To: design. Subject: kick-off, enclosed cartesian gantry workcell

Integrators keep asking us for a closed cell with three straight axes over a work deck and a short conveyor inside. They fit a gripper, dispenser or camera for one customer's site, so they must be able to hang their own equipment on the frame without welding and drill the deck for fixtures. We expect 30 cells a year.

What it must do:
- Travel 700 mm across, 450 mm deep and 250 mm up, at 500, 500 and 300 mm/s. Payload 3 kg including the tool. Return to a point within 0.2 mm.
- The integrators' tools have four M5 screws on 30 x 40 mm and two 4 mm pins 40 mm apart. They need a four-wire lead and a 4 mm air tube.
- The conveyor runs from the doors to the back. Workpieces up to 150 mm wide, 10 kg in all, are laid on by hand and move at 200 mm/s or more. Its surface lies 850 to 950 mm above the floor. The tool must work across the conveyor as well as on the deck.
- The deck carries 20 kg of fixtures anywhere, with under 1 mm of sag.

Where it stands: a dry factory hall, IP20, two shifts. At most 1.2 m deep, 1.6 m wide and 2.2 m high over everything, and 300 kg, since two people roll it into place. It plugs into a 230 V single-phase socket and draws no more than 1.5 kW.

The operator must see the work from the front and both sides, and must not reach moving parts. EN ISO 14119 applies to the guards, EN 60204-1 to the electrics.

Build cost should stay under 15,000 euros without the tool.

We are an ordinary machine builder: lathes, mills, saws, a router and assembly benches, with local suppliers for castings, weldments, sheet metal, mouldings, extrusions, printing and coatings, and the usual catalogues.

---

**What has to move**

I start with the moving masses, because everything above the deck follows from them. My estimate is 4 kg for the vertical column, 19 kg for the head that carries it and 32 kg for the bridge that carries the head. With 3 kg of payload that makes 7, 26 and 58 kg on the three axes. To reach 500 mm/s in 0.1 s takes 5 m/s², so the bridge needs 58 x 5 = 290 N and the head 130 N. The column needs 7 x (9.8 + 5) = 104 N.

The worst steady load is a jam. If the tool plate jams while the bridge pushes with its peak of 490 N, that force acts 445 mm below the beams.

This decides the bridge. With one beam and the head hung 116 mm to the side of its guide rods, 26 kg twists the beam with 30 N m all the time. On guide rods 53 mm apart that is 560 N, before anything moves. I use two beams with their bases 320 mm apart and run the column between them. Most of the steady twist disappears. The guide rods of the two beams are 232 mm apart, so such a jam becomes at most 490 x 445 / 232 = 940 N up on one beam and down on the other. A tool 100 mm long would add about a fifth.

**One beam section for every horizontal axis**

Ready-made belt axes would take a large part of the 15,000 euros. Ball rails would need a milled seat along beams up to 1.2 m long. I choose one extruded section, 56 x 66 mm in 6063, with hardened 10 mm rods laid in from the sides and the profile's lips rolled over them. These beams need no milling. The two lower axes, the driven rear beam and the plain front beam all use it: 3.75 m per cell, 113 m a year from one die.

Each carriage runs on four sealed groove rollers, two on plain axles and two on eccentrics that take out the play. The section has at least 180,000 mm⁴, so half the head, 130 N in the middle of a 950 mm span, bends a beam by less than 0.2 mm.

Toothed belts 25 mm wide drive all three axes over 28-tooth pulleys, 140 mm a turn. Seven pulley housings share one layout. At 210 a year in three variants a casting would still need every seat machined, so I mill them from 6061 block. Dowels place each of them.

**Driving both sides of the bridge**

The bridge runs on two modules 1,048 mm apart. With the head at one end, 83 % of its weight is on that side, so pulling one side only would rack the bridge. Two servos would need a second drive and synchronising. I take one 400 W servo and a cross tube, 20 mm outside and 14 inside. While accelerating, the tube winds up by as much as 0.3 mm at the far belt; at rest this is gone.

A 3:1 gearbox alone leaves the load at 57 times the rotor's inertia. A second 3:1 stage, a 15 mm belt on 16 and 48 teeth, brings it to about 6. The servo gives 1.27 x 9 / 0.0223 = 510 N before losses. The reduction belt sets the rating at 350 N, against 290 needed. At 500 mm/s the motor turns at 1,930 rpm of its 3,000.

The head has a 200 W servo and a 10:1 gearbox, rated 270 N against 130. The column has the same with a brake: 1.3 x 10 / 0.0223 = 580 N holds 69 N of weight.

Hydraulic absorbers end the two horizontal strokes. At full speed and force, with the rotor's share, the bridge brings 11 J to four of 4 J, and the head 7 J to two. With the head at one end, 65 % of those 11 J may fall on two absorbers, 7.2 J of their 8. The masses are estimates, so I must work this out again once the parts are weighed.

**A column that leaves its motor behind**

The column is a 60 x 90 mm profile on a size 15 ball rail. Both ends of its belt are fixed to the column, and the belt loops round a pulley on the head, so the motor does not ride up and down, and the housing, pulley and bearings are those of the other axes. The section needs its own die for only 21 m a year, so one press run will last for years. The tool's lead and air tube run down inside. The tool plate has the integrators' pattern.

**The frame is the integrator's mounting surface**

A welded steel frame would be stiff, but every bracket would have to be known when it is ordered. Slotted 30 mm profile, with 30 x 60 posts, takes a nut anywhere. Rails are sawn and tapped, and hidden button screws join them. Coated 2 mm aluminium sheet and 5 mm polycarbonate sit in the slots with gaskets.

A single front door would swing nearly 1.2 m into the aisle, so I use pairs, each door 582 mm wide, above and below the deck. Guard locks hold them, the upper doors at top and bottom. The safety relay frees the upper doors only after the drives have braked and lost torque.

The deck is 10 mm 6061 plate on three bearers 524 mm apart. With 200 N at its free front edge, and only a 150 mm strip counted, it sags 0.7 mm. At 5 mm it would sag eight times as much. The gantry's stands are directly over the outer bearers.

**Fitting the conveyor beside the stand**

The conveyor is 246 mm wide and leaves 111 mm to the stand's posts. With only 38, the column's axis would get 17 mm past the belt's middle and stop 73 short of its outer edge. A motor beside it would take deck on the working side, and in the outer gap it would still need a bracket, a transmission and a guard. I use a drum motor as the rear roller. Sliding 10 kg at a friction of 0.3 takes 30 N; 2 N m on a 30 mm radius gives 67. The bed is folded stainless sheet. The front roller draws out for tension, and the endless belt changes from the side with one side frame off.

At its lowest the tool face is 36 mm above the deck, which is 39 below the belt's surface. Two sensors therefore bar the lowest 53 mm of travel over the conveyor.

**Making, wiring and building thirty a year**

At this volume no piece earns a mould. Plates, carriages and brackets are milled from 6061, shafts and axles turned, flat pieces cut by laser. One belt guard of awkward shape is printed in nylon.

Cable chains would need a tray along each beam. I hang high-flex cables in two loops from the rear panel, 650 and 800 mm long, each to a post on the moving part. Drives, supply and relays sit on a folded plate behind the lower doors.

The frame goes up first, with the wired plate, then the deck with stands and conveyor already bolted on from below. The left module is the datum. The right one is tightened after the bridge has run end to end. The rear beam's brackets are dowelled, the head goes on that beam, and the front beam comes last on brackets without dowels, so the head itself sets the spacing. The cross shaft has split couplings and lifts out without moving a module.

**Check against the brief**

- Travel across and in depth: met, 704 and 454 mm between absorbers for working strokes of 700 and 450. Travel up: met over the deck, with 254 mm from bumper to bumper for a working stroke of 250. A way of just 250 would miss by a millimetre or two, since the controller must stop short of both; this one leaves 2 at each end. Over the conveyor: missed, as the lowest 53 are barred and only 199 are left. This stays open: 51 mm more stroke needs a longer rail and belt, a taller head and a higher roof, unless the integrators can do with 199, which we have yet to ask. Speeds and payload: met by the working above; the head's motor needs 2,140 of its 3,000 rpm, the column's less.
- Return within 0.2 mm: to be tested.
- Tool pattern: met, four M5 on 30 x 40 mm and two 4 mm holes 40 apart. Lead and air: met for tools that are open between the screws, where the socket and an M5 air port lie. Tools closed there need an adapter plate with side outlets, which isn't in the model yet.
- Conveyor: met, 180 mm belt, about 250 mm/s, surface at 900 mm. It ends inside the closed cell, so automatic feeding needs an opening cut by the integrator.
- Tool across the conveyor: met. The column's axis works out to 350 mm from the cell's middle, and the belt's outer edge lies at 260 + 90 = 350. This place costs 73 mm of deck, and makes the barred zone as much longer, 303 mm.
- Hanging equipment and drilling the deck: met, by the open slots and the plain plate.
- Fixtures: missed, and to be tested once the frame is stiffer. The plate alone sags 0.7 mm at its front edge, but in the middle of the deck the 940 mm bearers bend as well. One alone, with 31,000 mm⁴, would sag 200 x 940³ / (48 x 70,000 x 31,000) = 1.6 mm, and the rails under its ends give way too. Bearers and deck rails must therefore be 30 x 60 profile on edge, which takes 30 mm of height from the lower doors and the electrics. The doors' hinge pins, which pass through the front rail, the electrical plate and the cable ways under the deck have to be worked out again for it.
- Size: met, under 1.1 x 1.4 m with pendant, cord and swivelled casters, and 1.93 m high. Mass: about 240 kg by estimate, to be weighed.
- Supply: met at rated load, where 800 W of servos and 240 W at 24 V come to about 1.3 kW with losses. The peaks while axes accelerate together are to be tested.
- View: met, clear panes in front and on both sides. Reach past the guards, IP20, EN ISO 14119 and EN 60204-1: to be tested. In a power cut the locks let go while the axes may still coast, so I must work out the run-down time or fit locks that stay shut unpowered.
- Two shifts: to be tested. With the bridge at the back, the head's loop comes down to just above the column's drive housing, and may chafe there. It holds the column servo's mains-voltage cable, so the bundle runs in a replaceable woven sleeve, which closes along one side and changes without a plug being drawn; that makes it stiffer, and its bending has to be tested with the sleeve on. If the loop touches, it needs a guide that keeps it off the housing. The life of rollers, rods, belts and ball rail is still to be worked out.
- Cost: not costed, so the 15,000 euros aren't shown; I need a priced parts list before release. The shared beam section, shared housings, single bridge servo and hanging cables serve it.

The model below doesn't have the stiffer deck frame yet. I will not release it before that is in.

design.py (build123d, millimetres) builds the pieces and their assembly, and ends with product, the parts list, where each made piece names the folder of its shop programs. Part 1 of 5:

FILE: design.py
"""Enclosed cartesian gantry workcell: profile cabinet, three belt axes, two of them on track rollers, flat-belt conveyor.

+x runs from the doors to the back, +y from the right side to the left. The Y axis moves the bridge along x,
the X axis moves the head along y, the Z axis lifts the column.
"""
import functools
import math
import re

from build123d import *


# ---- Slotted profile, series 30, slot 8
CELL, CORNER_R, CORE_D, CORNER_VOID = 30, 2, 6.8, 3.5
SLOT_W, SLOT_LIP, SLOT_INNER, SLOT_KNEE, SLOT_DEPTH = 8.2, 2.1, 16.5, 5, 9
END_THREAD, SHORT_THREAD, KEY_HOLE = 20, 16, 6.5  # concealed joints: a button screw in the core, a hole for the key
DOWEL_D, DOWEL_L, DOWEL_DEPTH, DOWEL_FIT = 4, 12, 7, 0.02  # m6 pins: one hole is reamed under size by DOWEL_FIT, the other over size

# ---- Cabinet
DEPTH, WIDTH, BASE_Z, TOP_Z = 1000, 1300, 105, 1930
DECK_UNDER, DECK_T, FLOOR_T = 815, 10, 3
DECK_Z, FLOOR_UNDER = DECK_UNDER + DECK_T, BASE_Z + CELL
LOW_Z, MID_Z, ROOF_Z = BASE_Z + CELL / 2, DECK_UNDER - CELL / 2, TOP_Z - CELL / 2  # rail centres
WALL_X, WALL_Y = (DEPTH - CELL) / 2, (WIDTH - CELL) / 2
INNER_X, INNER_Y, OPENING_Y = DEPTH / 2 - CELL, WIDTH / 2 - CELL, WIDTH / 2 - 2 * CELL
LOWER_H, UPPER_H = DECK_UNDER - CELL - FLOOR_UNDER, TOP_Z - CELL - DECK_UNDER
PANEL_T, PANE_T, PANEL_BITE, GASKET_CORNER, GASKET_FIN, GASKET_SQUEEZE = 2, 5, 5, 7, 1.5, 0.2
DOOR_SIDE_GAP, DOOR_MID_GAP, DOOR_SILL_GAP, DOOR_HEAD_GAP = 6, 4, 3, 4
DOOR_W = OPENING_Y - DOOR_SIDE_GAP - DOOR_MID_GAP / 2
LOWER_DOOR_H, UPPER_DOOR_H = (h - DOOR_SILL_GAP - DOOR_HEAD_GAP for h in (LOWER_H, UPPER_H))
PIVOT_Y = OPENING_Y - DOOR_SIDE_GAP - CELL / 2
PIVOT_D, PIVOT_IN, PIVOT_WASHER_T = 8, 9, 2  # pins pressed through the front rails; each stands PIVOT_IN in its door
BUSH_D, BUSH_OVERSIZE, BUSH_PLAY, BUSH_L, BUSH_FLANGE = 10, 0.05, 0.06, 10, 15
ARM_R, ARM_ANGLE, ARM_W, ARM_T = 120, 20.5, 26, 12  # the stop arm's pin about the door's pivot
ARM_FOOT, ARM_ROOT, ARM_SCREWS, SLEEVE_D = (14, 20, 120), 38, (70, 110), 14  # the foot's thickness and ends, from the pivot
STOP_PLATE, STOP_PLATE_DROP, STOP_PLATE_HOLES = (50, 38, 3), 7, 14  # the lower doors' stops, which hang under the deck's front rail
SWITCH_Y, SWITCH_SIZE, SWITCH_HOLES, SWITCH_GRIP, STRIKE_T, STRIKE_HOLES = 70, (22, 70, 20), 27, 12, 4, 20
LOCK_PLATE, LOCK_PLATE_SCREWS = (60, 216, 10), (14, 46)  # under the roof: it carries the upper doors' second locks
SWITCH_PORT = 6  # under each upper switch
SWITCH_X = -INNER_X + STRIKE_T + SWITCH_SIZE[0] / 2 + 4
SHELF_FRONT = -INNER_X + 8  # deck and floor stand back from the swinging stiles
FOOT_W, FOOT_T, FOOT_SCREWS = 90, 12, [(30, -30), (-30, 30)]
CASTER_H, CASTER_STEM, WHEEL_D, WHEEL_W, WHEEL_TRAIL = BASE_Z - FOOT_T, 15, 63, 28, 48
CONTROLS_X, CONTROLS_Z, CONTROL_HOLE = (-380, -310, -230, -160), 700, 22.3  # stop, reset, isolator and data socket on the left side
PENDANT_AT, PENDANT_SIZE, HOLDER_H, HOLDER_SCREWS, PENDANT_GLAND = (-80, 470), (130, 190, 34), 80, (40, 50), (40, 470)  # x, z of its lower edge and of its gland
GLAND_AT, GLAND_HOLE = (440, 200), 20.3  # y, z in the rear panel
VALVE_AT, VALVE_HOLE, VALVE_SIZE = (360, 200), 14.3, (30, 50, 36)  # the air inlet, likewise
VENT_SIZE, VENT_COLUMNS, VENT_BANKS, VENT_PITCH = (100, 4), (-30, 100, 230), (-200, 200), 12  # banks of five slots, from the rear panel's middle
EDGE_BREAK = 0.3  # on the cut edges that a hand meets: the vents, and the posts' open upper ends

# ---- Stands
STAND_Y, STAND_X, STAND_H, STAND_BEAM_L = 524, 320, 305, 730
STAND_TOP = DECK_Z + STAND_H + CELL
BEARERS_Y = (0, -STAND_Y, STAND_Y)
SHELF_SCREWS_X, MODULE_SCREWS_X = (-410, 410), (-250, 0, 250)
CABLE_PORT, CONVEYOR_PORT = (435, 572, 55), (425, -107, 14)  # x, y, diameter of the deck's cable holes

# ---- Belt module: x along it, y across, z up from its base
BODY_W, BODY_H, AXIS_H, SIDE_SLOT_H = 56, 66, 44, 17
TROUGH_W, TROUGH_H, PORT_Y = 42, 57, 10
ROD_D, ROD_Y = 10, 26.5
LIP_T, LIP_REACH, LIP_OPEN, SEAT_PLAY = 1.5, 2.7, 1.4, 0.1  # the lips that are rolled over each rod; as extruded they stand open
LINE_SIZE, BASE_LINES, SIDE_LINES = (2, 0.8), (14, 21), (5, 32)  # fine grooves along the profile
DOWEL_Y, RIB_SIZE = 17.5, (8, 6.5)  # the housings' dowels; a rib under the trough
Y_BODY_L, X_BODY_L, GUIDE_L = 758, 1043, 1194
HOUSING_L, HOUSING_W, HOUSING_H, LID_T, EDGE_R, EDGE_CHAMFER = 82, 72, 88, 8, 3, 2.5
RECESS, RECESS_DEPTH, FLANGE_PCD, PILOT_D, PILOT_PLAY = 50, 4, 70, 50, 0.1  # 60 mm servo flange: pilot 50, four M5 on 70
CAVITY_D, BEARING_IN, SHAFT_HOLE = 52, 21, 22
BEARING_BORE, BEARING_D, BEARING_W, PRESS_SEAT, WAVE_T = 12, 28, 8, 27.98, 1  # 6001-2RS; an outer ring that turns is pressed in N7, one that stands slides in H7
PASSAGE, PASSAGE_R, PASSAGE_END = (10, 36, 20.5), 4.5, 3  # height, width and offset of the belt's two passages
STRIP_W, STRIP_T, STRIP_PLAY = 36, 1, 0.4
COLLAR_D, SEAT_D, JOURNAL_D, STUB_D, SHAFT_END, KEY_AT, LEAD_IN = 17, 14.03, 12.01, 11.98, 66, 54, 0.5
PITCH, BELT_W, BELT_BACK, BELT_LAND, TOOTH_DEPTH = 5, 25, 1.17, 0.57, 2  # HTD 5M
PULLEY_TEETH, PULLEY_W = 28, 30
PULLEY_R = PULLEY_TEETH * PITCH / (2 * math.pi)
ROLLER_D, ROLLER_W, ROLLER_BORE, ROLLER_REACH = 47, 19, 15, 26.65  # LFR5302-10, rod's axis to roller's
ROLLER_HUB, ROLLER_ROOM, ROLLER_RELIEF = 21, 51, 1  # only the inner ring bears on the carriage
FELT_AT, FELT_D, FELT_W, FELT_H, FELT_SQUEEZE, OIL_HOLE = (27.25, 38.5), 6, 4, 14, 0.3, 2
ROLLER_Y, ECCENTRIC, SPIGOT_D, SPIGOT_L, AXLE_HEAD, AXLE_RECESS = ROD_Y + ROLLER_REACH, 0.75, 12, 12, 28, 3.5
CARRIAGE_W, CARRIAGE_UNDER, CARRIAGE_TOP, Y_CARRIAGE_L, X_CARRIAGE_L = 166, AXIS_H + ROLLER_W / 2, 90, 292, 166
CHANNEL_W, CHANNEL_H = 66, 67.45  # its ceiling lies on the belt's back
BLOCK_L, BLOCK_IN, BLOCK_UNDER, BLOCK_FLOOR, BLOCK_SCREWS = 64, 34, 27, 33, (25, 75)
CLAMP_L, CLAMP_W, CLAMP_T, CLAMP_IN, CLAMP_SCREWS = 42, 40, 6.7, 30, (12.5, 16)
ANCHOR_T, TENSIONER_W, TENSIONER_R, TENSIONER_RECESS, TAKE_UP = 12, 46, 4.5, 4.2, 3  # each of a belt's two tensioners draws in by TAKE_UP
TENSIONER_Z = CHANNEL_H + ANCHOR_T / 2
ANCHOR_W = 39  # the Z belt's lower anchor passes beside the ball rail's blocks
BUFFER_D, BUFFER_H, BUFFERS_AT = 12, 15, (21, 38)  # on each housing's face: across, and above the pulley's axis
ABSORBER_D, ABSORBER_L, ABSORBER_STROKE, ABSORBER_CAP, ABSORBER_NUT = 8, 32, 6, (6, 4), (11, 3)  # M8 x 1; the Y housings have them as their buffers
NOTCH_W, NOTCH_R, Y_POCKET, X_ABSORBERS = 63, 6.5, (116, 146, 16), (30, 82)  # in the Y carriage: the notch that they strike, its pocket, and x, z of the head's absorbers
Y_MOUNTS, X_MOUNTS = (70, 65), (11, 65)  # the carriages' four mounting screws
Y_DOWELS, X_DOWELS = [(-70, -45), (70, 45)], [(0, -45), (0, 45)]
SENSOR_Y, SENSOR_FACE, SENSOR_L, SENSOR_SHELF, BRACKET_T = 58, BLOCK_UNDER - 2, 38, 3, 2
Y_SENSOR_AT, X_SENSOR_AT = -157, -266
DOG_AT, DOG_SIZE, DOG_SCREWS = 213.5, (303, 20, 8), 141.5  # in the front beam's trough: it marks where the column is over the conveyor
ZONE_NUT_Z, ZONE_NUT_ROOM = 83, 26  # the front carriage's sensor, which sees it

# ---- Bridge
BRIDGE_X, HEAD_Y = 205, 302.5
BRIDGE_PLATE_L, BRIDGE_PLATE_T, BEAM_BASE, BEAM_RISE = 440, 12, 160, 44
BRIDGE_PLATE_Z = STAND_TOP + CARRIAGE_TOP + BRIDGE_PLATE_T
BEAM_Z = BRIDGE_PLATE_Z + BEAM_RISE
GUSSET_D, GUSSET_H, GUSSET_T, GUSSET_NOSE, GUSSET_CROWN, REAR_BRACKET_W = 60, 80, 12, 32, 24, 82
FRONT_BRACKET_BOLTS, REAR_BRACKET_BOLTS = (-50, 0, 50), (-16, 16)
BRACKET_FOOT_EDGE = 7  # from a bracket's side to the screws under it
BRACKET_DOWELS = [(-GUSSET_D / 2, s * (REAR_BRACKET_W - GUSSET_T) / 2) for s in (-1, 1)]
END_PLATE_T, EAR_W, EAR_FROM = 8, 88, 36
# Each axis meets its absorbers here, 2 beyond the controller's working strokes of 450 and 700
Y_REACH = (Y_BODY_L - Y_CARRIAGE_L) / 2 - ABSORBER_STROKE
X_REACH = STAND_Y - CARRIAGE_W / 2 - X_CARRIAGE_L / 2 - ABSORBER_STROKE

# ---- Head and column: x from the bridge's middle, y from the head's, z from the beams' centres
BOX_X, BOX_T, BOX_LOW, BOX_HIGH, SIDE_Y, SIDE_T = BEAM_BASE - CARRIAGE_TOP, 12, -83, 254, 75, 10
BOX_SCREWS_Z = (-56, 90, 220)
BOX_DOWELS_Z = (-20, 170)
COLUMN_D, COLUMN_W, COLUMN_L, COLUMN_FOOT, COLUMN_WALL, GROOVE_Y = 60, 90, 706, -435, 3, 22
COLUMN_PORTS = [(-23.5, 38.5), (-23.5, -38.5), (19.5, 9), (19.5, -9)]
COLUMN_TROUGH, Z_TRAVEL = 4, 254  # from bumper to bumper, 2 beyond each end of the controller's working stroke of 250
COLUMN_DOWELS, SHOULDER = [(24, -38.5), (24, 38.5)], (4, 2)  # the tool plate's dowels; width and height of the ball rail's shoulder
TOOL_SOCKET_X, TOOL_AIR_X, CAP_PORT, CAP_CLEAT_Y = 2, -16, (-5, -18, 22), 15  # the tool's lead and air tube run down inside the column
END_CAP_T, COLUMN_CAP_BACK, END_CAP_LIP, TOOL_HOLES = 10, 52, 3, 40
RAIL_Y, RAIL_W, RAIL_L, RAIL_AT, RAIL_PITCH, RAIL_HOLES = 37.5, 15, 460, 304, 60, 8  # ball rail 15
GUIDE_BLOCKS_Z, GUIDE_HOLES, GUIDE_W, GUIDE_H = (-50, 44), 26, 34, 28
DRIVE_X, DRIVE_Z = 147, 143  # the Z pulley's axis
Z_ROLLER_D, Z_ROLLER_W, Z_PIN_D, Z_PIN_SEAT = 40, 28, 10, 9.98  # the m6 pins are pressed in
Z_BELT_X = COLUMN_D / 2 - COLUMN_TROUGH + CLAMP_T + BELT_LAND
Z_BEND_R = Z_ROLLER_D / 2 + BELT_BACK
Z_ROLLER_X, Z_ROLLER_Z = Z_BELT_X + Z_BEND_R, PULLEY_R + Z_BEND_R
Z_BELT_BELOW, Z_BELT_ABOVE = 460, 220  # belt from the pulley's crown to each anchor, in whole teeth
FORK_W, FORK_H, FORK_CHEEKS, FORK_GAP, FORK_NOSE, FORK_THROAT, FORK_SCREWS = 90, 112, 52, 30, 27, 8, (36.5, 40)
FORK_T = DRIVE_X - HOUSING_L / 2 - BOX_X
LUG_SIZE, LUG_Z, BUMPER_D, BUMPER_H = (20, 22, 36), -38, 20, 18
WING_SIZE, Z_SENSOR_AT, ZONE_PORT = (17, 58), (-20, -3), (-42, 6)  # the sensor sees the lug's wing over the lowest 53 of the stroke; x and size of a cable hole
BUMPERS_Z = (LUG_Z - (LUG_SIZE[2] + BUMPER_D) / 2, LUG_Z + Z_TRAVEL + (LUG_SIZE[2] + BUMPER_D) / 2)

# ---- Drives
SERVO_W, SERVO_FLANGE_T, SERVO_SHAFT, SERVO_SHAFT_L, GEARBOX_L = 60, 8, 14, 30, 95
X_SERVO_L, Y_SERVO_L, Z_SERVO_L, SERVO_PLUGS = 95, 118, 131, (-24, -48)
GEARBOX_RATIO, Y_GEARBOX_RATIO, SMALL_TEETH, LARGE_TEETH = 10, 3, 16, 48  # each load stays under ten times its rotor's inertia (Y 0.56, X and Z 0.29 kg cm2)
HUB_L, HUB_SCREW_Z = 10, -12.5  # the motor pulley's hub and its set screw
REDUCTION_Z, REDUCTION_SLOT, SLOT_FLOOR = 23, 4, 4  # the reduction belt's middle over the lid, and the gearbox's slots
REDUCTION_C, REDUCTION_W, MOTOR_PLATE_T, GUARD_R, GUARD_WALL, GUARD_H, GUARD_SCREW_X = 104.4, 15, 8, 43.5, 2.5, 28, 37.5
CROSS_TUBE_D, CROSS_TUBE_WALL, COUPLING_D, COUPLING_L, COUPLING_AT = 20, 3, 36, 50, 44
COUPLING_SPLIT, COUPLING_GRIP, COUPLING_SCREWS = 0.8, 6, [(y, z) for y in (-13.5, 13.5) for z in (10, 40)]
CROSS_TUBE_L = 2 * (STAND_Y - SHAFT_END - 3)

# ---- Conveyor: x along it, y across, z from its rollers' axes
CONVEYOR_Y, CONVEYOR_FOOT_H, CONVEYOR_FOOT_D, CONVEYOR_FEET_X = -260, 13, 20, 310  # the column's axis reaches the belt's outer edge
CONVEYOR_Z = DECK_Z + CONVEYOR_FOOT_H + CELL
CONVEYOR_IN, CONVEYOR_RAIL_L, CONVEYOR_END, CONVEYOR_BLOCK_H = 93, 766, 458, 66
DRUM_X, DRUM_D, DRUM_L, FLAT_BELT_W, FLAT_BELT_T = 425, 60, 184, 180, 2
TONGUE_T, TONGUE_H, TONGUE_X, TONGUE_SCREW_X = 10, 48, (354, 393), 368
BED_L, BED_T, BED_FLANGE, BED_SCREW_X = 700, 2, 28, 270
TAIL_BORE, TAIL_AXLE_L, TAIL_SCREW_Y, CROWN = 24, 226, 104, 0.3
TAIL_JOURNAL_D, TAIL_END_PLAY = 11.99, 0.4  # the tail roller's inner rings stand still, and slide on g6 journals
TAIL_IN, TAIL_OUT, CLINCH_HOLE = 6, 10, 8.7  # the tail roller's take-up: 32 of belt, 1.7 %

# ---- Electrical plate behind the lower doors
PLATE_X, PLATE_Y, PLATE_T, PLATE_FLANGE = 100, (-25, 547), 3, 45
PLATE_FOOT_X = PLATE_X + 28
PLATE_Z = (FLOOR_UNDER + FLOOR_T, DECK_UNDER - CELL)
DRIVES_Y, DRIVES_Z, DRIVE_SIZE = (470, 400, 330), 620, (45, 160, 140)
DRIVE_PLUGS = {"motor": -66, "earth": -44, "mains": -22, "logic": 0, "torque off": 22, "encoder": 44, "controller": 66}
FILTER_AT, FILTER_SIZE, FILTER_PLUGS = (240, 620), (50, 85, 40), 28
HAT_RAILS_Z, HAT_RAIL_Y, HAT_RAIL_L, HAT_RAIL_HOLES = (410, 250), 260, 460, 420
BOARD_AT, BOARD_SIZE, BOARD_HOLES, STANDOFF_H = (100, 620), (130, 70, 1.6), (60, 30), 10
BOARD_TERMINALS = {"Y sensor": (-45, 1), "X sensor": (-25, 1), "Z sensor": (-5, 1), "zone sensor": (15, 1), "brake": (42, 1),
                   "supply": (-43, -1), "controller": (-9, -1), "drives": (14, -1), "brake supply": (48, -1)}  # x, and upper or lower edge
EARTH_AT, REAR_EARTH, UPPER_EARTH, POST_EARTH_Z = (505, 205), (500, 200), (490, 1740), 560  # y, z on the plate and on both rear panels; z on the left rear post
CONTROL_EARTH, DECK_EARTH, FRAME_EARTH = (-230, 620), (-240, 420), (-240, STAND_Y)  # x, z on the control panel; x, y under the deck and under a bearer
LUG_T, LUG_L, LOCK_WASHER_T, WASHERS_T = 1, 20, 0.5, {"Washer M6": 1.6, "Heavy washer": 3}
DUCT_D, DUCT_W, RISER_Y, RISER_Z, RUNWAY_Y, RUNWAY_Z = 20, 60, 555, (940, 1790), (260, 490), 1868
CABLE_POSTS = {"Cable post": 353, "Bridge cable post": 585}  # lengths: both end 38 under the roof's rails, so that the loops hang above the drives
CABLE_POST_BOLTS, HEAD_POST, BRIDGE_POST = (10, 40), (52, 203), (19, 15)  # a post's foot: y, z on the head; back and up on the left rear bracket
CLEAT_L, CLEAT_RIM, CLEAT_SLEEVE, CLEAT_TOP, POST_EARTH = 20, 7, 25, 12, 200  # the last two on a cable post: under its top, and over its foot
CLEATS = {"Cable cleat": ((-16.5, -8.5, 8.5, 16.5), (7,)), "Double cleat": ((-16.5, -8.5, 8.5, 16.5), (7, 17)), "Lead cleat": ((-8, 8), (7,))}  # holes: across, and rows
BRIDGE_ANCHOR, HEAD_ANCHOR = (390, 1770), (170, 1866)  # y, z of the loops' cleats on the upper rear panel: the bridge's points down, the head's lies in line with the runway
PLUG_AT = (420, GLAND_AT[0], 18.5)

RIGHT, LEFT, FRONT, BACK, UP, DOWN = (0, -1, 0), (0, 1, 0), (-1, 0, 0), (1, 0, 0), (0, 0, 1), (0, 0, -1)
FROM_BASE = (Align.CENTER, Align.CENTER, Align.MIN)
SIDES = (-1, 1)
COARSE = {3: 0.5, 4: 0.7, 5: 0.8, 6: 1, 8: 1.25, 12: 1.75}
CLEARANCE = {3: 3.4, 4: 4.5, 5: 5.5, 6: 6.6, 8: 9}
CAP_HEAD = {3: (5.5, 2.5), 4: (7, 3), 5: (8.5, 4), 6: (10, 5)}  # ISO 4762: head, key
COUNTERBORE = {4: 8, 5: 10, 6: 11}
HOLES = []  # every hole that has been cut since the list was last emptied: the drilling schedule


def at(point=(0, 0, 0), z=UP, x=None):
    return Plane(origin=point, z_dir=z, x_dir=x).location


def four(a, b):
    return [(i * a, j * b) for i in SIDES for j in SIDES]


FLANGE_HOLES = four(*[round(FLANGE_PCD / 2 * math.sqrt(0.5), 2)] * 2)


def holes(points, way, d, depth, **kind):
    """Holes in the part that is being built, from points on its face along way.
    tap, thread: size and depth of a thread; bore: a counterbore's diameter and depth; sink: a countersink; fit: reamed, the counterbore if it has one; blind: ends in metal."""
    steps = [(kind["bore"][0], kind["bore"][1])] if "bore" in kind else []
    steps += [(kind["tap"], kind["thread"])] if "tap" in kind else []
    steps += [(d, depth)] if not steps or steps[-1][1] < depth else []
    outline, top = [(0, 0)], 0
    if "sink" in kind:
        outline, top = [(0, 0), (kind["sink"] / 2, 0)], (kind["sink"] - d) / 2
    for across, bottom in steps:
        outline += [(across / 2, top), (across / 2, bottom)]
        top = bottom
    outline.append((0, top + (0.3 * d if kind.get("blind") else 0)))
    cutter = Solid.revolve(Face(Wire.make_polygon([(r, 0, z) for r, z in outline])), 360, Axis.Z)
    add([cutter.moved(at(p, way)) for p in points], mode=Mode.SUBTRACT)
    HOLES.extend(dict(at=tuple(p), along=tuple(way), d=d, depth=depth, **kind) for p in points)


def tapped(points, way, m, thread, through=False, pitch=None):
    step = pitch or COARSE[m]
    holes(points, way, round(m - step + 0.001, 1), thread if through else thread + 3 * step, tap=m, thread=thread, pitch=step, blind=not through)


def counterbored(points, way, m, depth, head):
    holes(points, way, CLEARANCE[m], depth, bore=(COUNTERBORE[m], head))


def countersunk(points, way, m, depth):
    holes(points, way, CLEARANCE[m], depth, sink=round(2.24 * m, 2))


def dowel_holes(points, way, pressed):
    holes(points, way, DOWEL_D + (-DOWEL_FIT if pressed else DOWEL_FIT), DOWEL_DEPTH, fit=True, blind=True)


def block(x, y, z, mode=Mode.ADD):
    """A box between two values on each axis; one number is a size about the origin."""
    spans = [v if isinstance(v, tuple) else (-v / 2, v / 2) for v in (x, y, z)]
    with Locations(tuple(sum(s) / 2 for s in spans)):
        Box(*(abs(s[1] - s[0]) for s in spans), mode=mode)


def disc(d, z0, z1, place=(0, 0), mode=Mode.ADD):
    with Locations((*place, min(z0, z1))):
        Cylinder(d / 2, abs(z1 - z0), align=FROM_BASE, mode=mode)


def spun(*outline, about=(0, 0), mode=Mode.ADD):
    """Revolves an outline of (radius, z) about an upright axis."""
    revolve(Face(Wire.make_polygon([(about[0] + r, about[1], z) for r, z in outline])), Axis((*about, 0), UP), mode=mode)


def seat(d, mouth, floor):
    """A bore with a lead-in at its mouth."""
    spun((0, mouth), (d / 2 + LEAD_IN, mouth), (d / 2, mouth + math.copysign(LEAD_IN, floor - mouth)), (d / 2, floor), (0, floor), mode=Mode.SUBTRACT)


def rounded(w, h, r, place=(0, 0), on=Plane.XY):
    with BuildSketch(on) as face:
        with Locations(place):
            RectangleRounded(w, h, r)
    return face.sketch


# ================================================================ Cabinet

def t_slot(grow=0):
    """The slot's outline under a face at y = 0; grow gives the wall round it."""
    floor = SLOT_INNER / 2 - (SLOT_DEPTH - SLOT_KNEE)
    half = [(SLOT_W / 2, 0), (SLOT_W / 2, -SLOT_LIP), (SLOT_INNER / 2, -SLOT_LIP), (SLOT_INNER / 2, -SLOT_KNEE), (floor, -SLOT_DEPTH)]
    if grow:
        half = [(SLOT_INNER / 2 + grow, 0), (SLOT_INNER / 2 + grow, -SLOT_KNEE - 0.4 * grow), (floor + 0.4 * grow, -SLOT_DEPTH - grow)]
    return [(-x, y) for x, y in half] + half[::-1]


def cores(cells):
    return [(k - (cells - 1) / 2) * CELL for k in range(cells)]


@functools.cache
def profile_section(cells):
    """30 x 30 or 30 x 60, the long side along x."""
    long = cells * CELL / 2
    with BuildSketch() as section:
        RectangleRounded(2 * long, CELL, CORNER_R)
        with Locations(*[Location((x, s * CELL / 2), 90 - 90 * s) for x in cores(cells) for s in SIDES], *[Location((s * long, 0), -90 * s) for s in SIDES]):
            Polygon(*t_slot(), align=None, mode=Mode.SUBTRACT)
        with Locations(*[(x, 0) for x in cores(cells)]):
            Circle(CORE_D / 2, mode=Mode.SUBTRACT)
        with Locations(*four(long - CORNER_VOID, CELL / 2 - CORNER_VOID)):
            Circle(CORNER_VOID / 2, mode=Mode.SUBTRACT)
        if cells == 2:
            half = [(4.5, -12.8), (4.5, -9), (9, -4.5), (9, 4.5), (4.5, 9), (4.5, 12.8)]
            Polygon(*half, *[(-x, -y) for x, y in half], align=None, mode=Mode.SUBTRACT)
    return section.sketch


def profile(cells, length, tapped_ends=False, keys_y=(), keys_x=(), bolts=(), bushes=False, pivots=False):
    """A length of profile along z about its middle. keys_y: (x, z) of key holes across it; keys_x: z of those along its wide side."""
    with BuildPart() as bar:
        extrude(profile_section(cells), amount=length / 2, both=True)
        for s in SIDES:
            ends = [(x, 0, s * length / 2) for x in cores(cells)]
            if tapped_ends:
                holes(ends, (0, 0, -s), CORE_D, END_THREAD + 4, tap=8, thread=SHORT_THREAD if pivots else END_THREAD, pitch=COARSE[8])
            if bushes:
                holes(ends, (0, 0, -s), BUSH_D, BUSH_L, fit=True, blind=True)
        if keys_y:
            holes([(x, CELL / 2, z) for x, z in keys_y], RIGHT, KEY_HOLE, CELL)
        if keys_x:
            holes([(cells * CELL / 2, 0, z) for z in keys_x], FRONT, KEY_HOLE, cells * CELL)
        if bolts:
            holes([(0, CELL / 2, z) for z in bolts], RIGHT, CLEARANCE[6], CELL)
        if pivots:
            holes([(0, CELL / 2, s * PIVOT_Y) for s in SIDES], RIGHT, PIVOT_D - DOWEL_FIT, CELL, fit=True)
    return bar.part


def post(side_rails):
    middle = (BASE_Z + TOP_Z) / 2
    with BuildPart() as upright:
        add(profile(2, TOP_Z - BASE_Z, keys_y=[(CELL / 2, z - middle) for z in side_rails], keys_x=[z - middle for z in (LOW_Z, MID_Z, ROOF_Z)]))
        chamfer(upright.faces().sort_by(Axis.Z)[-1].edges(), EDGE_BREAK)
    return upright.part


def make_right_post():
    return post((LOW_Z, MID_Z, ROOF_Z))


def make_left_post():
    return post((LOW_Z, MID_Z, MID_Z + CELL, ROOF_Z))


def make_side_rail():
    return profile(1, 2 * INNER_X, True)


def make_left_sill():
    return profile(2, 2 * INNER_X, True)


def make_cross_rail():
    return profile(1, 2 * OPENING_Y, True, keys_x=BEARERS_Y, pivots=True)


def make_roof_rail():
    return profile(1, 2 * OPENING_Y, True, keys_x=(0,), pivots=True)


def make_door_rail():
    return profile(1, DOOR_W - 2 * CELL, True)


def stile(height, bushes):
    return profile(1, height, keys_y=[(0, s * (height - CELL) / 2) for s in SIDES], bushes=bushes)


def make_upper_hinge_stile():
    return stile(UPPER_DOOR_H, True)


def make_upper_meeting_stile():
    return stile(UPPER_DOOR_H, False)


def make_lower_hinge_stile():
    return stile(LOWER_DOOR_H, True)


def make_lower_meeting_stile():
    return stile(LOWER_DOOR_H, False)


def make_stand_post():
    return profile(2, STAND_H, True)


def mast(length):
    return profile(1, length, keys_y=[(0, z - length / 2) for z in CABLE_POST_BOLTS])


def make_cable_post():
    return mast(CABLE_POSTS["Cable post"])


def make_bridge_cable_post():
    return mast(CABLE_POSTS["Bridge cable post"])


def make_stand_beam():
    return profile(2, STAND_BEAM_L, keys_y=four(CELL / 2, STAND_X), bolts=MODULE_SCREWS_X)


# The clear opening that each panel fills, and its thickness
OPENINGS = {
    "Lower side panel": (2 * INNER_X, LOWER_H, PANEL_T),
    "Lower rear panel": (2 * OPENING_Y, LOWER_H, PANEL_T),
    "Upper rear panel": (2 * OPENING_Y, UPPER_H, PANEL_T),
    "Roof panel": (2 * INNER_X, INNER_Y - CELL / 2, PANEL_T),
    "Lower door panel": (DOOR_W - 2 * CELL, LOWER_DOOR_H - 2 * CELL, PANEL_T),
    "Door pane": (DOOR_W - 2 * CELL, UPPER_DOOR_H - 2 * CELL, PANE_T),
    "Right pane": (2 * INNER_X, UPPER_H, PANE_T),
    "Left pane": (2 * INNER_X, UPPER_H - CELL, PANE_T),
}


def panel_outline(name, beyond):
    """The opening, grown by beyond. The roof's outer corners give way to the posts."""
    w, h, _ = OPENINGS[name]
    with BuildSketch() as outline:
        Rectangle(w + 2 * beyond, h + 2 * beyond)
        if name == "Roof panel":
            with Locations(*[(s * (w / 2 + CELL), h / 2) for s in SIDES]):
                Rectangle(*[2 * (CELL + GASKET_CORNER - min(beyond, GASKET_CORNER))] * 2, mode=Mode.SUBTRACT)
    return outline.sketch


def panel(name, bores=(), vents=()):
    with BuildPart() as sheet:
        extrude(panel_outline(name, PANEL_BITE), amount=OPENINGS[name][2] / 2, both=True)
        for x, y, d in bores:
            disc(d, -PANE_T, PANE_T, (x, y), Mode.SUBTRACT)
        if vents:
            with BuildSketch():
                with Locations(*vents):
                    SlotOverall(*VENT_SIZE)
            extrude(amount=PANE_T, both=True, mode=Mode.SUBTRACT)
    return sheet.part


LOWER_MIDDLE, UPPER_MIDDLE = FLOOR_UNDER + LOWER_H / 2, DECK_UNDER + UPPER_H / 2
VENTS = [(x, bank + VENT_PITCH * k) for x in VENT_COLUMNS for bank in VENT_BANKS for k in range(-2, 3)]
HOLDER_HOLES = [(PENDANT_AT[0] + s * HOLDER_SCREWS[0], PENDANT_AT[1] + HOLDER_SCREWS[1]) for s in SIDES]


def make_lower_side_panel():
    return panel("Lower side panel")


def make_control_panel():
    bores = [((x, CONTROLS_Z), CONTROL_HOLE) for x in CONTROLS_X] + [(p, CLEARANCE[4]) for p in [CONTROL_EARTH, *HOLDER_HOLES]] + [(PENDANT_GLAND, GLAND_HOLE)]
    return panel("Lower side panel", [(x, z - LOWER_MIDDLE, d) for (x, z), d in bores])


def make_lower_rear_panel():
    """+z is outside, where its vents' edges are broken."""
    return panel("Lower rear panel", [(y, z - LOWER_MIDDLE, d) for (y, z), d in ((GLAND_AT, GLAND_HOLE), (VALVE_AT, VALVE_HOLE), (REAR_EARTH, CLEARANCE[4]))], VENTS)


def make_upper_rear_panel():
    bores = (BRIDGE_ANCHOR, CLEARANCE[6]), (HEAD_ANCHOR, CLEARANCE[6]), (UPPER_EARTH, CLEARANCE[4])
    return panel("Upper rear panel", [(y, z - UPPER_MIDDLE, d) for (y, z), d in bores])


def make_roof_panel():
    return panel("Roof panel")


def make_lower_door_panel():
    return panel("Lower door panel")


def make_door_pane():
    return panel("Door pane")


def make_right_pane():
    return panel("Right pane")


def make_left_pane():
    return panel("Left pane")


SHELF_SCREWS = [(x, y) for x in SHELF_SCREWS_X for y in BEARERS_Y]
SWITCH_SCREWS = [(SWITCH_X, s * SWITCH_Y + k * SWITCH_HOLES) for s in SIDES for k in SIDES]
STAND_SCREWS = [(x, y + c) for x, y in four(STAND_X, STAND_Y) for c in cores(2)]
CONVEYOR_FEET = [(x, CONVEYOR_Y + y) for x, y in four(CONVEYOR_FEET_X, CONVEYOR_IN + CELL / 2)]
PLATE_FEET = [(PLATE_FOOT_X, y) for y in (0, STAND_Y)]


def make_deck():
    back = WALL_X - 2
    with BuildPart() as deck:
        block((SHELF_FRONT, back), 2 * INNER_Y - 2, (0, DECK_T))
        for s in SIDES:  # the rear posts
            block((INNER_X - 1, back), (s * (OPENING_Y - 1), s * INNER_Y), (0, DECK_T), Mode.SUBTRACT)
        for x, y, d in (CABLE_PORT, CONVEYOR_PORT):
            disc(d, 0, DECK_T, (x, y), Mode.SUBTRACT)
        countersunk([(*p, DECK_T) for p in SHELF_SCREWS], DOWN, 6, DECK_T)
        countersunk([(*p, 0) for p in STAND_SCREWS], UP, 8, DECK_T)
        holes([(*p, 0) for p in CONVEYOR_FEET], UP, CLEARANCE[6], DECK_T)
        tapped([(*p, DECK_T) for p in SWITCH_SCREWS], DOWN, 4, DECK_T, True)
        holes([(SWITCH_X, s * SWITCH_Y, DECK_T) for s in SIDES], DOWN, SWITCH_PORT, DECK_T)
        tapped([(*DECK_EARTH, 0)], UP, 4, 5.7)
    return deck.part


def make_floor_panel():
    with BuildPart() as floor:
        block((SHELF_FRONT, INNER_X - 1), 2 * INNER_Y - 2, (0, FLOOR_T))
        for p in SHELF_SCREWS + PLATE_FEET:
            disc(7, 0, FLOOR_T, p, Mode.SUBTRACT)
        for p in SWITCH_SCREWS:
            disc(CLEARANCE[4], 0, FLOOR_T, p, Mode.SUBTRACT)
    return floor.part


def make_foot_plate():
    with BuildPart() as plate:
        extrude(rounded(FOOT_W, FOOT_W, CORNER_R), amount=FOOT_T)
        countersunk([(*p, 0) for p in FOOT_SCREWS], UP, 6, FOOT_T)
        tapped([(0, 0, 0)], UP, 12, FOOT_T, True)
    return plate.part


ARM_PIN = (ARM_R * math.cos(math.radians(ARM_ANGLE)), -ARM_R * math.sin(math.radians(ARM_ANGLE)))
STOP_TURN = {level: math.acos((CELL / 2 + t + SLEEVE_D / 2) / ARM_R) for level, t in (("lower", STOP_PLATE[2]), ("upper", 0))}  # where the sleeve meets its stop
STOP_PLATE_Y = PIVOT_Y - ARM_R * math.sin(STOP_TURN["lower"])
LOCK_PLATE_X = -INNER_X + STRIKE_T


def make_stop_arm():
    """About the door's pivot: x into the cabinet, y along the door's top rail."""
    back, (foot, heel, toe) = CELL / 2, ARM_FOOT
    root, pin = Vector(back + foot, ARM_ROOT), Vector(*ARM_PIN)
    with BuildPart() as arm:
        with BuildSketch():
            with Locations((back + foot / 2, (heel + toe) / 2)):
                Rectangle(foot, toe - heel)
            SlotCenterPoint((root + pin) / 2, pin, ARM_W)
        extrude(amount=ARM_T / 2, both=True)
        holes([(back + foot, y, 0) for y in ARM_SCREWS], FRONT, CLEARANCE[6], foot)
        holes([(*ARM_PIN, ARM_T / 2)], DOWN, PIVOT_D - DOWEL_FIT, ARM_T, fit=True)
    return arm.part


def make_door_stop_plate():
    with BuildPart() as plate:
        extrude(rounded(*STOP_PLATE[:2], CORNER_R, (0, -STOP_PLATE_DROP)), amount=STOP_PLATE[2])
        for s in SIDES:
            disc(CLEARANCE[6], 0, STOP_PLATE[2], (s * STOP_PLATE_HOLES, 0), Mode.SUBTRACT)
    return plate.part


def make_lock_plate():
    """Its front edge is x = 0."""
    with BuildPart() as plate:
        extrude(rounded(*LOCK_PLATE[:2], CORNER_R, (LOCK_PLATE[0] / 2, 0)), amount=LOCK_PLATE[2])
        holes([(x, 0, 0) for x in LOCK_PLATE_SCREWS], UP, CLEARANCE[6], LOCK_PLATE[2])
        tapped([(x - LOCK_PLATE_X, y, 0) for x, y in SWITCH_SCREWS], UP, 4, LOCK_PLATE[2], True)
    return plate.part


# ================================================================ Belt modules

@functools.cache
def module_section(rolled=True):
    """Across the module: x is its width, y its height. rolled: the lips are closed over the rods."""
    wall, half = 2.5, BODY_W / 2
    slots = [Location((0, 0), 180), *[Location((s * half, SIDE_SLOT_H), -90 * s) for s in SIDES]]
    with BuildSketch() as voids:
        with Locations((0, (wall + TROUGH_H - wall) / 2)):
            Rectangle(BODY_W - 2 * wall, TROUGH_H - 2 * wall)
        with Locations(*slots):
            Polygon(*t_slot(wall), align=None, mode=Mode.SUBTRACT)
        with Locations((0, AXIS_H)):  # the web that ties the rods' seats and carries the screw ports
            Rectangle(BODY_W, 4, mode=Mode.SUBTRACT)
        with Locations(*[(s * PORT_Y, AXIS_H) for s in SIDES]):
            Circle(5.5, mode=Mode.SUBTRACT)
        with Locations(*[(s * DOWEL_Y, AXIS_H) for s in SIDES]):
            Circle(DOWEL_D / 2 + wall, mode=Mode.SUBTRACT)
        with Locations((0, TROUGH_H)):
            Rectangle(RIB_SIZE[0], 2 * RIB_SIZE[1], mode=Mode.SUBTRACT)
        with Locations(*[(s * ROD_Y, AXIS_H) for s in SIDES]):
            Circle(ROD_D / 2 + 3, mode=Mode.SUBTRACT)
        with Locations(*[(s * half, TROUGH_H) for s in SIDES]):
            Rectangle(BODY_W - TROUGH_W, 2 * (TROUGH_H - AXIS_H), mode=Mode.SUBTRACT)
    with BuildSketch() as lips:
        with Locations(*[(s * ROD_Y, AXIS_H) for s in SIDES]):
            Circle(ROD_D / 2 + LIP_T)
        with Locations((0, AXIS_H)):
            Rectangle(2 * (ROD_Y + LIP_REACH), BODY_H, mode=Mode.INTERSECT)
    with BuildSketch() as section:
        with Locations((0, BODY_H / 2)):
            RectangleRounded(BODY_W, BODY_H, 1)
        if rolled:
            add(lips.sketch)
        else:
            with Locations((0, AXIS_H)):
                Rectangle(BODY_W + 2 * LIP_OPEN, ROD_D + 2 * LIP_T)
            with Locations(*[(s * (ROD_Y + ROD_D / 2), AXIS_H) for s in SIDES]):
                Rectangle(ROD_D, ROD_D + SEAT_PLAY, mode=Mode.SUBTRACT)
        with Locations(*[(s * y, 0) for s in SIDES for y in BASE_LINES], *[Location((s * half, z), 90) for s in SIDES for z in SIDE_LINES]):
            Rectangle(LINE_SIZE[0], 2 * LINE_SIZE[1], mode=Mode.SUBTRACT)
        add(voids.sketch, mode=Mode.SUBTRACT)
        with Locations(*slots):
            Polygon(*t_slot(), align=None, mode=Mode.SUBTRACT)
        with Locations((0, BODY_H)):  # the belt's trough
            Rectangle(TROUGH_W, 2 * (BODY_H - TROUGH_H), mode=Mode.SUBTRACT)
        with Locations(*[(s * half, TROUGH_H + 1) for s in SIDES]):
            RectangleRounded(7, 10, 1, mode=Mode.SUBTRACT)
        with Locations(*[(s * ROD_Y, AXIS_H) for s in SIDES]):
            Circle((ROD_D + SEAT_PLAY * (not rolled)) / 2, mode=Mode.SUBTRACT)
        with Locations(*[(s * PORT_Y, AXIS_H) for s in SIDES]):
            Circle(2.5, mode=Mode.SUBTRACT)
    return section.sketch


def module_body(length, rolled):
    with BuildPart() as body:
        extrude(Plane.YZ * module_section(rolled), amount=length / 2, both=True)
        for s in SIDES:
            holes([(s * length / 2, k * PORT_Y, AXIS_H) for k in SIDES], (-s, 0, 0), 5, END_THREAD + 4, tap=6, thread=END_THREAD, pitch=COARSE[6])
            if length != GUIDE_L:
                dowel_holes([(s * length / 2, k * DOWEL_Y, AXIS_H) for k in SIDES], (-s, 0, 0), True)
            else:
                tapped([(DOG_AT + s * DOG_SCREWS, 0, TROUGH_H)], DOWN, 4, RIB_SIZE[1], True)
    return body.part


def make_y_module_body(rolled=True):
    return module_body(Y_BODY_L, rolled)


def make_x_module_body(rolled=True):
    return module_body(X_BODY_L, rolled)


def make_guide_beam(rolled=True):
    return module_body(GUIDE_L, rolled)


def make_zone_dog():
    with BuildPart() as dog:
        block(*DOG_SIZE[:2], (0, DOG_SIZE[2]))
        counterbored([(s * DOG_SCREWS, 0, DOG_SIZE[2]) for s in SIDES], DOWN, 4, DOG_SIZE[2], 4.5)
    return dog.part


LID_FACE, LID_SPIGOT, SEAT_FLOOR = HOUSING_W / 2 - LID_T, CAVITY_D - 0.08, BEARING_IN + BEARING_W
HOUSING_GRIP = 9  # metal under the heads of its two screws


def flange_recess(z):
    """The square register in a housing's side, with a round ear at each corner."""
    with BuildSketch(Plane.XY.offset(z)) as recess:
        Rectangle(RECESS, RECESS)
        with Locations(*FLANGE_HOLES):
            Circle(COUNTERBORE[5] / 2)
    return recess.sketch


def buffer_spots(top):
    """On the housing's face, on the side of its axis where the carriage runs."""
    return [(-HOUSING_L / 2, top * BUFFERS_AT[1], s * BUFFERS_AT[0]) for s in SIDES]


def housing(through, absorbers):
    """About the pulley's axis z, the lid on +z, the module on -x."""
    with BuildPart() as body:
        extrude(rounded(HOUSING_L, HOUSING_H, EDGE_R, on=Plane.XY.offset(-HOUSING_W / 2)), amount=HOUSING_W - LID_T)
        chamfer(body.edges().group_by(Axis.Z)[0], EDGE_CHAMFER)
        extrude(flange_recess(-HOUSING_W / 2), amount=RECESS_DEPTH, mode=Mode.SUBTRACT)
        seat(CAVITY_D, LID_FACE, 1 - BEARING_IN)
        seat(BEARING_D, 1 - BEARING_IN, -SEAT_FLOOR - WAVE_T)
        if through:
            disc(SHAFT_HOLE, -HOUSING_W, 0, mode=Mode.SUBTRACT)
        for s in SIDES:
            extrude(rounded(*PASSAGE[:2], PASSAGE_R, (s * PASSAGE[2], 0), Plane.YZ.offset(-PASSAGE_END)), amount=-HOUSING_L, mode=Mode.SUBTRACT)
        block((HOUSING_L / 2 - STRIP_T, HOUSING_L), HOUSING_H, STRIP_W + STRIP_PLAY, Mode.SUBTRACT)
        counterbored([(HOUSING_L / 2, 0, s * PORT_Y) for s in SIDES], FRONT, 6, HOUSING_L, HOUSING_L - HOUSING_GRIP)
        dowel_holes([(-HOUSING_L / 2, 0, s * DOWEL_Y) for s in SIDES], BACK, False)
        tapped([(*p, LID_FACE) for p in FLANGE_HOLES], DOWN, 5, 10.5)
        if absorbers:
            tapped(buffer_spots(-1), BACK, ABSORBER_D, ABSORBER_L - 3, pitch=1)
        else:
            tapped(buffer_spots(-1) + buffer_spots(1), BACK, 5, 8.5)
    return body.part


def make_end_housing():
    return housing(False, False)


def make_y_end_housing():
    return housing(False, True)


def make_through_housing():
    return housing(True, True)


def lid(through):
    """Its bearing slides in and bears on the seat's floor, pushed by the wave washer behind the other."""
    with BuildPart() as cover:
        extrude(rounded(HOUSING_L, HOUSING_H, EDGE_R, on=Plane.XY.offset(LID_FACE)), amount=LID_T)
        chamfer(cover.edges().group_by(Axis.Z)[-1], EDGE_CHAMFER)
        spun((0, BEARING_IN), (LID_SPIGOT / 2 - LEAD_IN, BEARING_IN), (LID_SPIGOT / 2, BEARING_IN + LEAD_IN), (LID_SPIGOT / 2, LID_FACE), (0, LID_FACE))
        extrude(flange_recess(HOUSING_W / 2), amount=-RECESS_DEPTH, mode=Mode.SUBTRACT)
        seat(BEARING_D, BEARING_IN, SEAT_FLOOR)
        disc(SHAFT_HOLE, 0, HOUSING_W if through else SEAT_FLOOR + 1, mode=Mode.SUBTRACT)
        holes([(*p, LID_FACE) for p in FLANGE_HOLES], UP, CLEARANCE[5], LID_T)
    return cover.part


def make_housing_lid():
    return lid(False)


def make_drive_lid():
    return lid(True)


def make_cover_strip():
    with BuildPart() as strip:
        block(HOUSING_H, STRIP_W, (0, STRIP_T))
    return strip.part


def shaft_outline(ends):
    """Radius and z from end to end. ends: the sides on which it stands out of the housing."""
    def journal(s):
        tip, r = SHAFT_END if s in ends else BEARING_IN + BEARING_W, JOURNAL_D / 2
        stub = [(r, BEARING_IN + BEARING_W), (STUB_D / 2, BEARING_IN + BEARING_W + 1)] if s in ends else []
        r_tip = stub[-1][0] if stub else r
        return [(x, s * z) for x, z in [(r, BEARING_IN), *stub, (r_tip, tip - 0.6), (r_tip - 0.6, tip)]]
    collar = [(COLLAR_D / 2, -BEARING_IN), (COLLAR_D / 2, -PULLEY_W / 2), (SEAT_D / 2, -PULLEY_W / 2), (SEAT_D / 2, PULLEY_W / 2 + 1), (SEAT_D / 2 - 0.1, BEARING_IN)]
    return journal(-1)[::-1] + collar + journal(1)


def keyways(ends):
    """Middle, width, length and floor of each keyway, on +x (DIN 6885)."""
    return [(0, 5, 20, 4)] * bool(ends) + [(s * KEY_AT, 4, 20, 3.5) for s in ends]


def pulley_shaft(ends):
    outline = shaft_outline(ends)
    with BuildPart() as shaft:
        spun((0, outline[0][1]), *outline, (0, outline[-1][1]))
        for z, w, length, floor in keyways(ends):
            with BuildSketch(Plane.YZ.offset(floor)):
                with Locations((0, z)):
                    SlotOverall(length, w, rotation=90)
            extrude(amount=w, mode=Mode.SUBTRACT)
    return shaft.part


def make_idler_shaft():
    return pulley_shaft(())


def make_drive_shaft():
    return pulley_shaft((1,))


def make_through_shaft():
    return pulley_shaft(SIDES)


def block_places(length):
    return four((length - BLOCK_L) / 2, 1)


def block_screws(length):
    return [(x + k * BLOCK_SCREWS[0], s * BLOCK_SCREWS[1]) for x, s in block_places(length) for k in SIDES]


def axle_spigots(length):
    """The rollers on -y are the datum, on plain axles; those on +y are set by eccentrics."""
    return [(x + ECCENTRIC * (s > 0), s * ROLLER_Y) for x, s in block_places(length)]


def clamp_at(length):
    """A belt clamp's middle, whole teeth from the carriage's."""
    return PITCH * round((length / 2 - CLAMP_IN) / PITCH)


def clamp_screws(x):
    return [(x + a, b) for a, b in four(*CLAMP_SCREWS)]


BLOCK_GRIP, MOUNT_GRIP = 18, 30  # heights of the screws' heads in a carriage

def carriage(length, mounts, dowels):
    """A belt tensioner slides in at each end, and the rollers' axles are screwed on from below: all are set with the carriage's load in place."""
    thick, floor = CARRIAGE_TOP - CARRIAGE_UNDER, clamp_at(length) - CLAMP_L / 2 - TAKE_UP
    with BuildPart() as plate:
        extrude(rounded(length, CARRIAGE_W, 1, on=Plane.XY.offset(CARRIAGE_UNDER)), amount=thick)
        block(length, CHANNEL_W, (0, CHANNEL_H), Mode.SUBTRACT)
        for s in SIDES:
            extrude(rounded(length - 2 * floor, TENSIONER_W + 0.6, TENSIONER_R, (s * length / 2, 0), Plane.XY.offset(CHANNEL_H)), amount=ANCHOR_T, mode=Mode.SUBTRACT)
        with BuildSketch(Plane.XY.offset(CARRIAGE_UNDER)):
            with Locations(*[(x, s * ROLLER_Y) for x, s in block_places(length)]):
                Circle(ROLLER_ROOM / 2)
                Circle(ROLLER_HUB / 2, mode=Mode.SUBTRACT)
        extrude(amount=ROLLER_RELIEF, mode=Mode.SUBTRACT)
        if length == Y_CARRIAGE_L:
            extrude(rounded(*Y_POCKET[:2], 8, on=Plane.XY.offset(CARRIAGE_TOP)), amount=-Y_POCKET[2], mode=Mode.SUBTRACT)
            for s in SIDES:
                extrude(rounded(2 * (BUFFER_H - ABSORBER_STROKE), NOTCH_W, NOTCH_R, (s * length / 2, 0)), amount=CARRIAGE_TOP, mode=Mode.SUBTRACT)
            tapped([(s * X_ABSORBERS[0], -CARRIAGE_W / 2, X_ABSORBERS[1]) for s in SIDES], LEFT, ABSORBER_D, (CARRIAGE_W - Y_POCKET[1]) / 2, True, pitch=1)
        else:
            disc(ZONE_NUT_ROOM, ZONE_NUT_Z, CARRIAGE_TOP, mode=Mode.SUBTRACT)
            tapped([(0, 0, ZONE_NUT_Z)], DOWN, 12, ZONE_NUT_Z - CHANNEL_H, True, pitch=1)
        counterbored([(*p, CARRIAGE_TOP) for p in block_screws(length)], DOWN, 6, thick, thick - BLOCK_GRIP)
        holes([(*p, CARRIAGE_UNDER) for p in axle_spigots(length)], UP, 5, SPIGOT_L + 15, bore=(SPIGOT_D, SPIGOT_L + 1), fit=True, tap=6, thread=SPIGOT_L + 12, pitch=COARSE[6], blind=True)
        counterbored([(*p, CARRIAGE_UNDER) for p in four(*mounts)], UP, 6, thick, thick - MOUNT_GRIP)
        dowel_holes([(*p, CARRIAGE_TOP) for p in dowels], DOWN, True)
        for s in SIDES:
            tapped([(s * floor, 0, TENSIONER_Z)], (-s, 0, 0), 6, 15)
    return plate.part


def make_y_carriage():
    return carriage(Y_CARRIAGE_L, Y_MOUNTS, Y_DOWELS)


def make_x_carriage():
    return carriage(X_CARRIAGE_L, X_MOUNTS, X_DOWELS)


def felt_outline(x, front):
    """A keyhole, which keeps the felt in; its tongue ends at y = front."""
    with BuildSketch(Plane.XY.offset(CARRIAGE_UNDER)) as keyhole:
        with Locations((x, FELT_AT[1])):
            Circle(FELT_D / 2)
            Rectangle(FELT_W, FELT_AT[1] - front, align=(Align.CENTER, Align.MAX))
    return keyhole.sketch


def make_roller_block():
    with BuildPart() as guard:
        extrude(rounded(BLOCK_L, CARRIAGE_W / 2 - BLOCK_IN, EDGE_R, (0, (CARRIAGE_W / 2 + BLOCK_IN) / 2), Plane.XY.offset(BLOCK_UNDER)), amount=CARRIAGE_UNDER - BLOCK_UNDER)
        chamfer(guard.edges().group_by(Axis.Z)[0], EDGE_CHAMFER)
        disc(ROLLER_ROOM, BLOCK_FLOOR, CARRIAGE_UNDER, (0, ROLLER_Y), Mode.SUBTRACT)
        block(ROLLER_D - 7, (0, ROLLER_Y), (BLOCK_FLOOR, CARRIAGE_UNDER), Mode.SUBTRACT)
        disc(AXLE_HEAD + 3.5, 0, BLOCK_FLOOR, (0, ROLLER_Y), Mode.SUBTRACT)
        tapped([(s * BLOCK_SCREWS[0], BLOCK_SCREWS[1], CARRIAGE_UNDER) for s in SIDES], DOWN, 6, 14)
        for s in SIDES:  # a felt goes in the end that is outward, and is oiled through the hole
            extrude(felt_outline(s * FELT_AT[0], 0), amount=-FELT_H, mode=Mode.SUBTRACT)
            holes([(s * BLOCK_L / 2, FELT_AT[1], CARRIAGE_UNDER - FELT_H / 2)], (-s, 0, 0), OIL_HOLE, BLOCK_L / 2 - FELT_AT[0] - FELT_W / 2)
    return guard.part


AXLE_L = CARRIAGE_UNDER - BLOCK_UNDER - 0.3  # the journal ends inside the roller, so that the screw clamps its inner ring
AXLE_OUTLINE = [(AXLE_HEAD / 2 - 0.5, 0), (AXLE_HEAD / 2, 0.5), (AXLE_HEAD / 2, 6), (10, 6), (10, AXLE_L + 0.3 - ROLLER_W), (ROLLER_BORE / 2 - 0.01, AXLE_L + 0.3 - ROLLER_W), (ROLLER_BORE / 2 - 0.01, AXLE_L)]
SPIGOT_OUTLINE = [(SPIGOT_D / 2 - 0.015, AXLE_L), (SPIGOT_D / 2 - 0.015, AXLE_L + SPIGOT_L - 0.6), (SPIGOT_D / 2 - 0.6, AXLE_L + SPIGOT_L)]


def roller_axle(throw):
    with BuildPart() as axle:
        spun((0, AXLE_L), *SPIGOT_OUTLINE, (0, AXLE_L + SPIGOT_L), about=(throw, 0))
        spun((0, 0), *AXLE_OUTLINE, (0, AXLE_L))
        counterbored([(throw, 0, 0)], UP, 6, AXLE_L + SPIGOT_L, AXLE_RECESS)
        if throw:
            holes([(0, s * 9, 0) for s in SIDES], UP, 3, 3, blind=True)  # for a pin spanner
    return axle.part


def make_eccentric_axle():
    """A pin spanner turns it to set the roller against its rod; the screw through it then clamps it."""
    return roller_axle(ECCENTRIC)


def make_plain_axle():
    return roller_axle(0)


def make_belt_tensioner():
    """The belt's end is clamped under it; the screw along it draws it into the carriage."""
    with BuildPart() as slider:
        extrude(rounded(CLAMP_L, TENSIONER_W, TENSIONER_R), amount=ANCHOR_T)
        counterbored([(*p, ANCHOR_T) for p in clamp_screws(0)], DOWN, 4, ANCHOR_T, TENSIONER_RECESS)
        holes([(CLAMP_L / 2, 0, ANCHOR_T / 2)], FRONT, CLEARANCE[6], CLAMP_L)
    return slider.part


def make_belt_anchor():
    with BuildPart() as anchor:
        extrude(rounded(CLAMP_L, ANCHOR_W, 2), amount=ANCHOR_T)
        holes([(*p, ANCHOR_T) for p in clamp_screws(0)], DOWN, CLEARANCE[4], ANCHOR_T)
        tapped([(CLAMP_L / 2, 0, ANCHOR_T / 2)], FRONT, 6, 18)
    return anchor.part


SENSOR_LEG = (SIDE_SLOT_H + 9, SENSOR_Y + 12, 24)  # height of the leg, reach of the shelf, width


def make_sensor_bracket():
    """In the module's frame: one leg on its side, a shelf that stands out from it."""
    side, t = BODY_W / 2, BRACKET_T
    with BuildPart() as bracket:
        with BuildSketch(Plane.YZ) as section:
            Polygon((side, SENSOR_SHELF - t), (SENSOR_LEG[1], SENSOR_SHELF - t), (SENSOR_LEG[1], SENSOR_SHELF), (side + t, SENSOR_SHELF), (side + t, SENSOR_LEG[0]), (side, SENSOR_LEG[0]), align=None)
            fillet(section.vertices().sort_by_distance((side, SENSOR_SHELF - t, 0))[0], 2 * t)
            fillet(section.vertices().sort_by_distance((side + t, SENSOR_SHELF, 0))[0], t)
        extrude(amount=SENSOR_LEG[2] / 2, both=True)
        holes([(0, side, SIDE_SLOT_H)], LEFT, CLEARANCE[6], t)
        holes([(0, SENSOR_Y, SENSOR_SHELF)], DOWN, 12.4, t)
    return bracket.part


# ================================================================ Bridge

def bracket_feet(width):
    """Screws under a bracket, whose back is at x = 0."""
    return [(x, s * (width / 2 - BRACKET_FOOT_EDGE)) for x in (10 - GUSSET_D, -10) for s in SIDES]


def gusset_bracket(width, bolts, rear=False):
    with BuildPart() as bracket:
        with BuildSketch(Plane.XZ):
            Polygon((-GUSSET_D, 0), (0, 0), (0, GUSSET_H), (-GUSSET_CROWN, GUSSET_H), (-GUSSET_D, GUSSET_NOSE), align=None)
        extrude(amount=width / 2, both=True)
        extrude(rounded(width - 2 * GUSSET_T, 2 * GUSSET_H, 6.5, (0, GUSSET_T + GUSSET_H), Plane.YZ.offset(-GUSSET_T)), amount=-GUSSET_D, mode=Mode.SUBTRACT)  # round corners
        countersunk([(-GUSSET_T, y, BEAM_RISE) for y in bolts], BACK, 6, GUSSET_T)
        tapped([(*p, 0) for p in bracket_feet(width)], UP, 6, 12)
        if rear:  # its dowels, and the cable post's screws
            dowel_holes([(*p, 0) for p in BRACKET_DOWELS], UP, False)
            tapped([(-BRIDGE_POST[0], -width / 2, BRIDGE_POST[1] + z) for z in CABLE_POST_BOLTS], LEFT, 8, GUSSET_T, True)
    return bracket.part


def make_front_bracket():
    return gusset_bracket(CARRIAGE_W, FRONT_BRACKET_BOLTS)


def make_rear_bracket():
    return gusset_bracket(REAR_BRACKET_W, REAR_BRACKET_BOLTS, True)


REAR_BRACKET_Y = (CARRIAGE_W - REAR_BRACKET_W) / 2  # inward of the plate's middle, clear of the X housings


def bridge_plate_feet(side):
    return [(x - BEAM_BASE, y) for x, y in bracket_feet(CARRIAGE_W)] + [(BEAM_BASE - x, y - side * REAR_BRACKET_Y) for x, y in bracket_feet(REAR_BRACKET_W)]


def bridge_plate_dowels(side):
    """The rear brackets are the datum. The front ones have none: they take their place from the head."""
    return [(BEAM_BASE - x, y - side * REAR_BRACKET_Y, BRIDGE_PLATE_T) for x, y in BRACKET_DOWELS]


def bridge_plate(side):
    with BuildPart() as plate:
        extrude(rounded(BRIDGE_PLATE_L, CARRIAGE_W, 1), amount=BRIDGE_PLATE_T)
        counterbored([(*p, 0) for p in bridge_plate_feet(side)], UP, 6, BRIDGE_PLATE_T, 6.5)
        tapped([(*p, 0) for p in four(*Y_MOUNTS)], UP, 6, BRIDGE_PLATE_T, True)
        dowel_holes([(*p, 0) for p in Y_DOWELS], UP, False)
        dowel_holes(bridge_plate_dowels(side), DOWN, True)
    return plate.part


def make_left_bridge_plate():
    return bridge_plate(1)


def make_right_bridge_plate():
    return bridge_plate(-1)
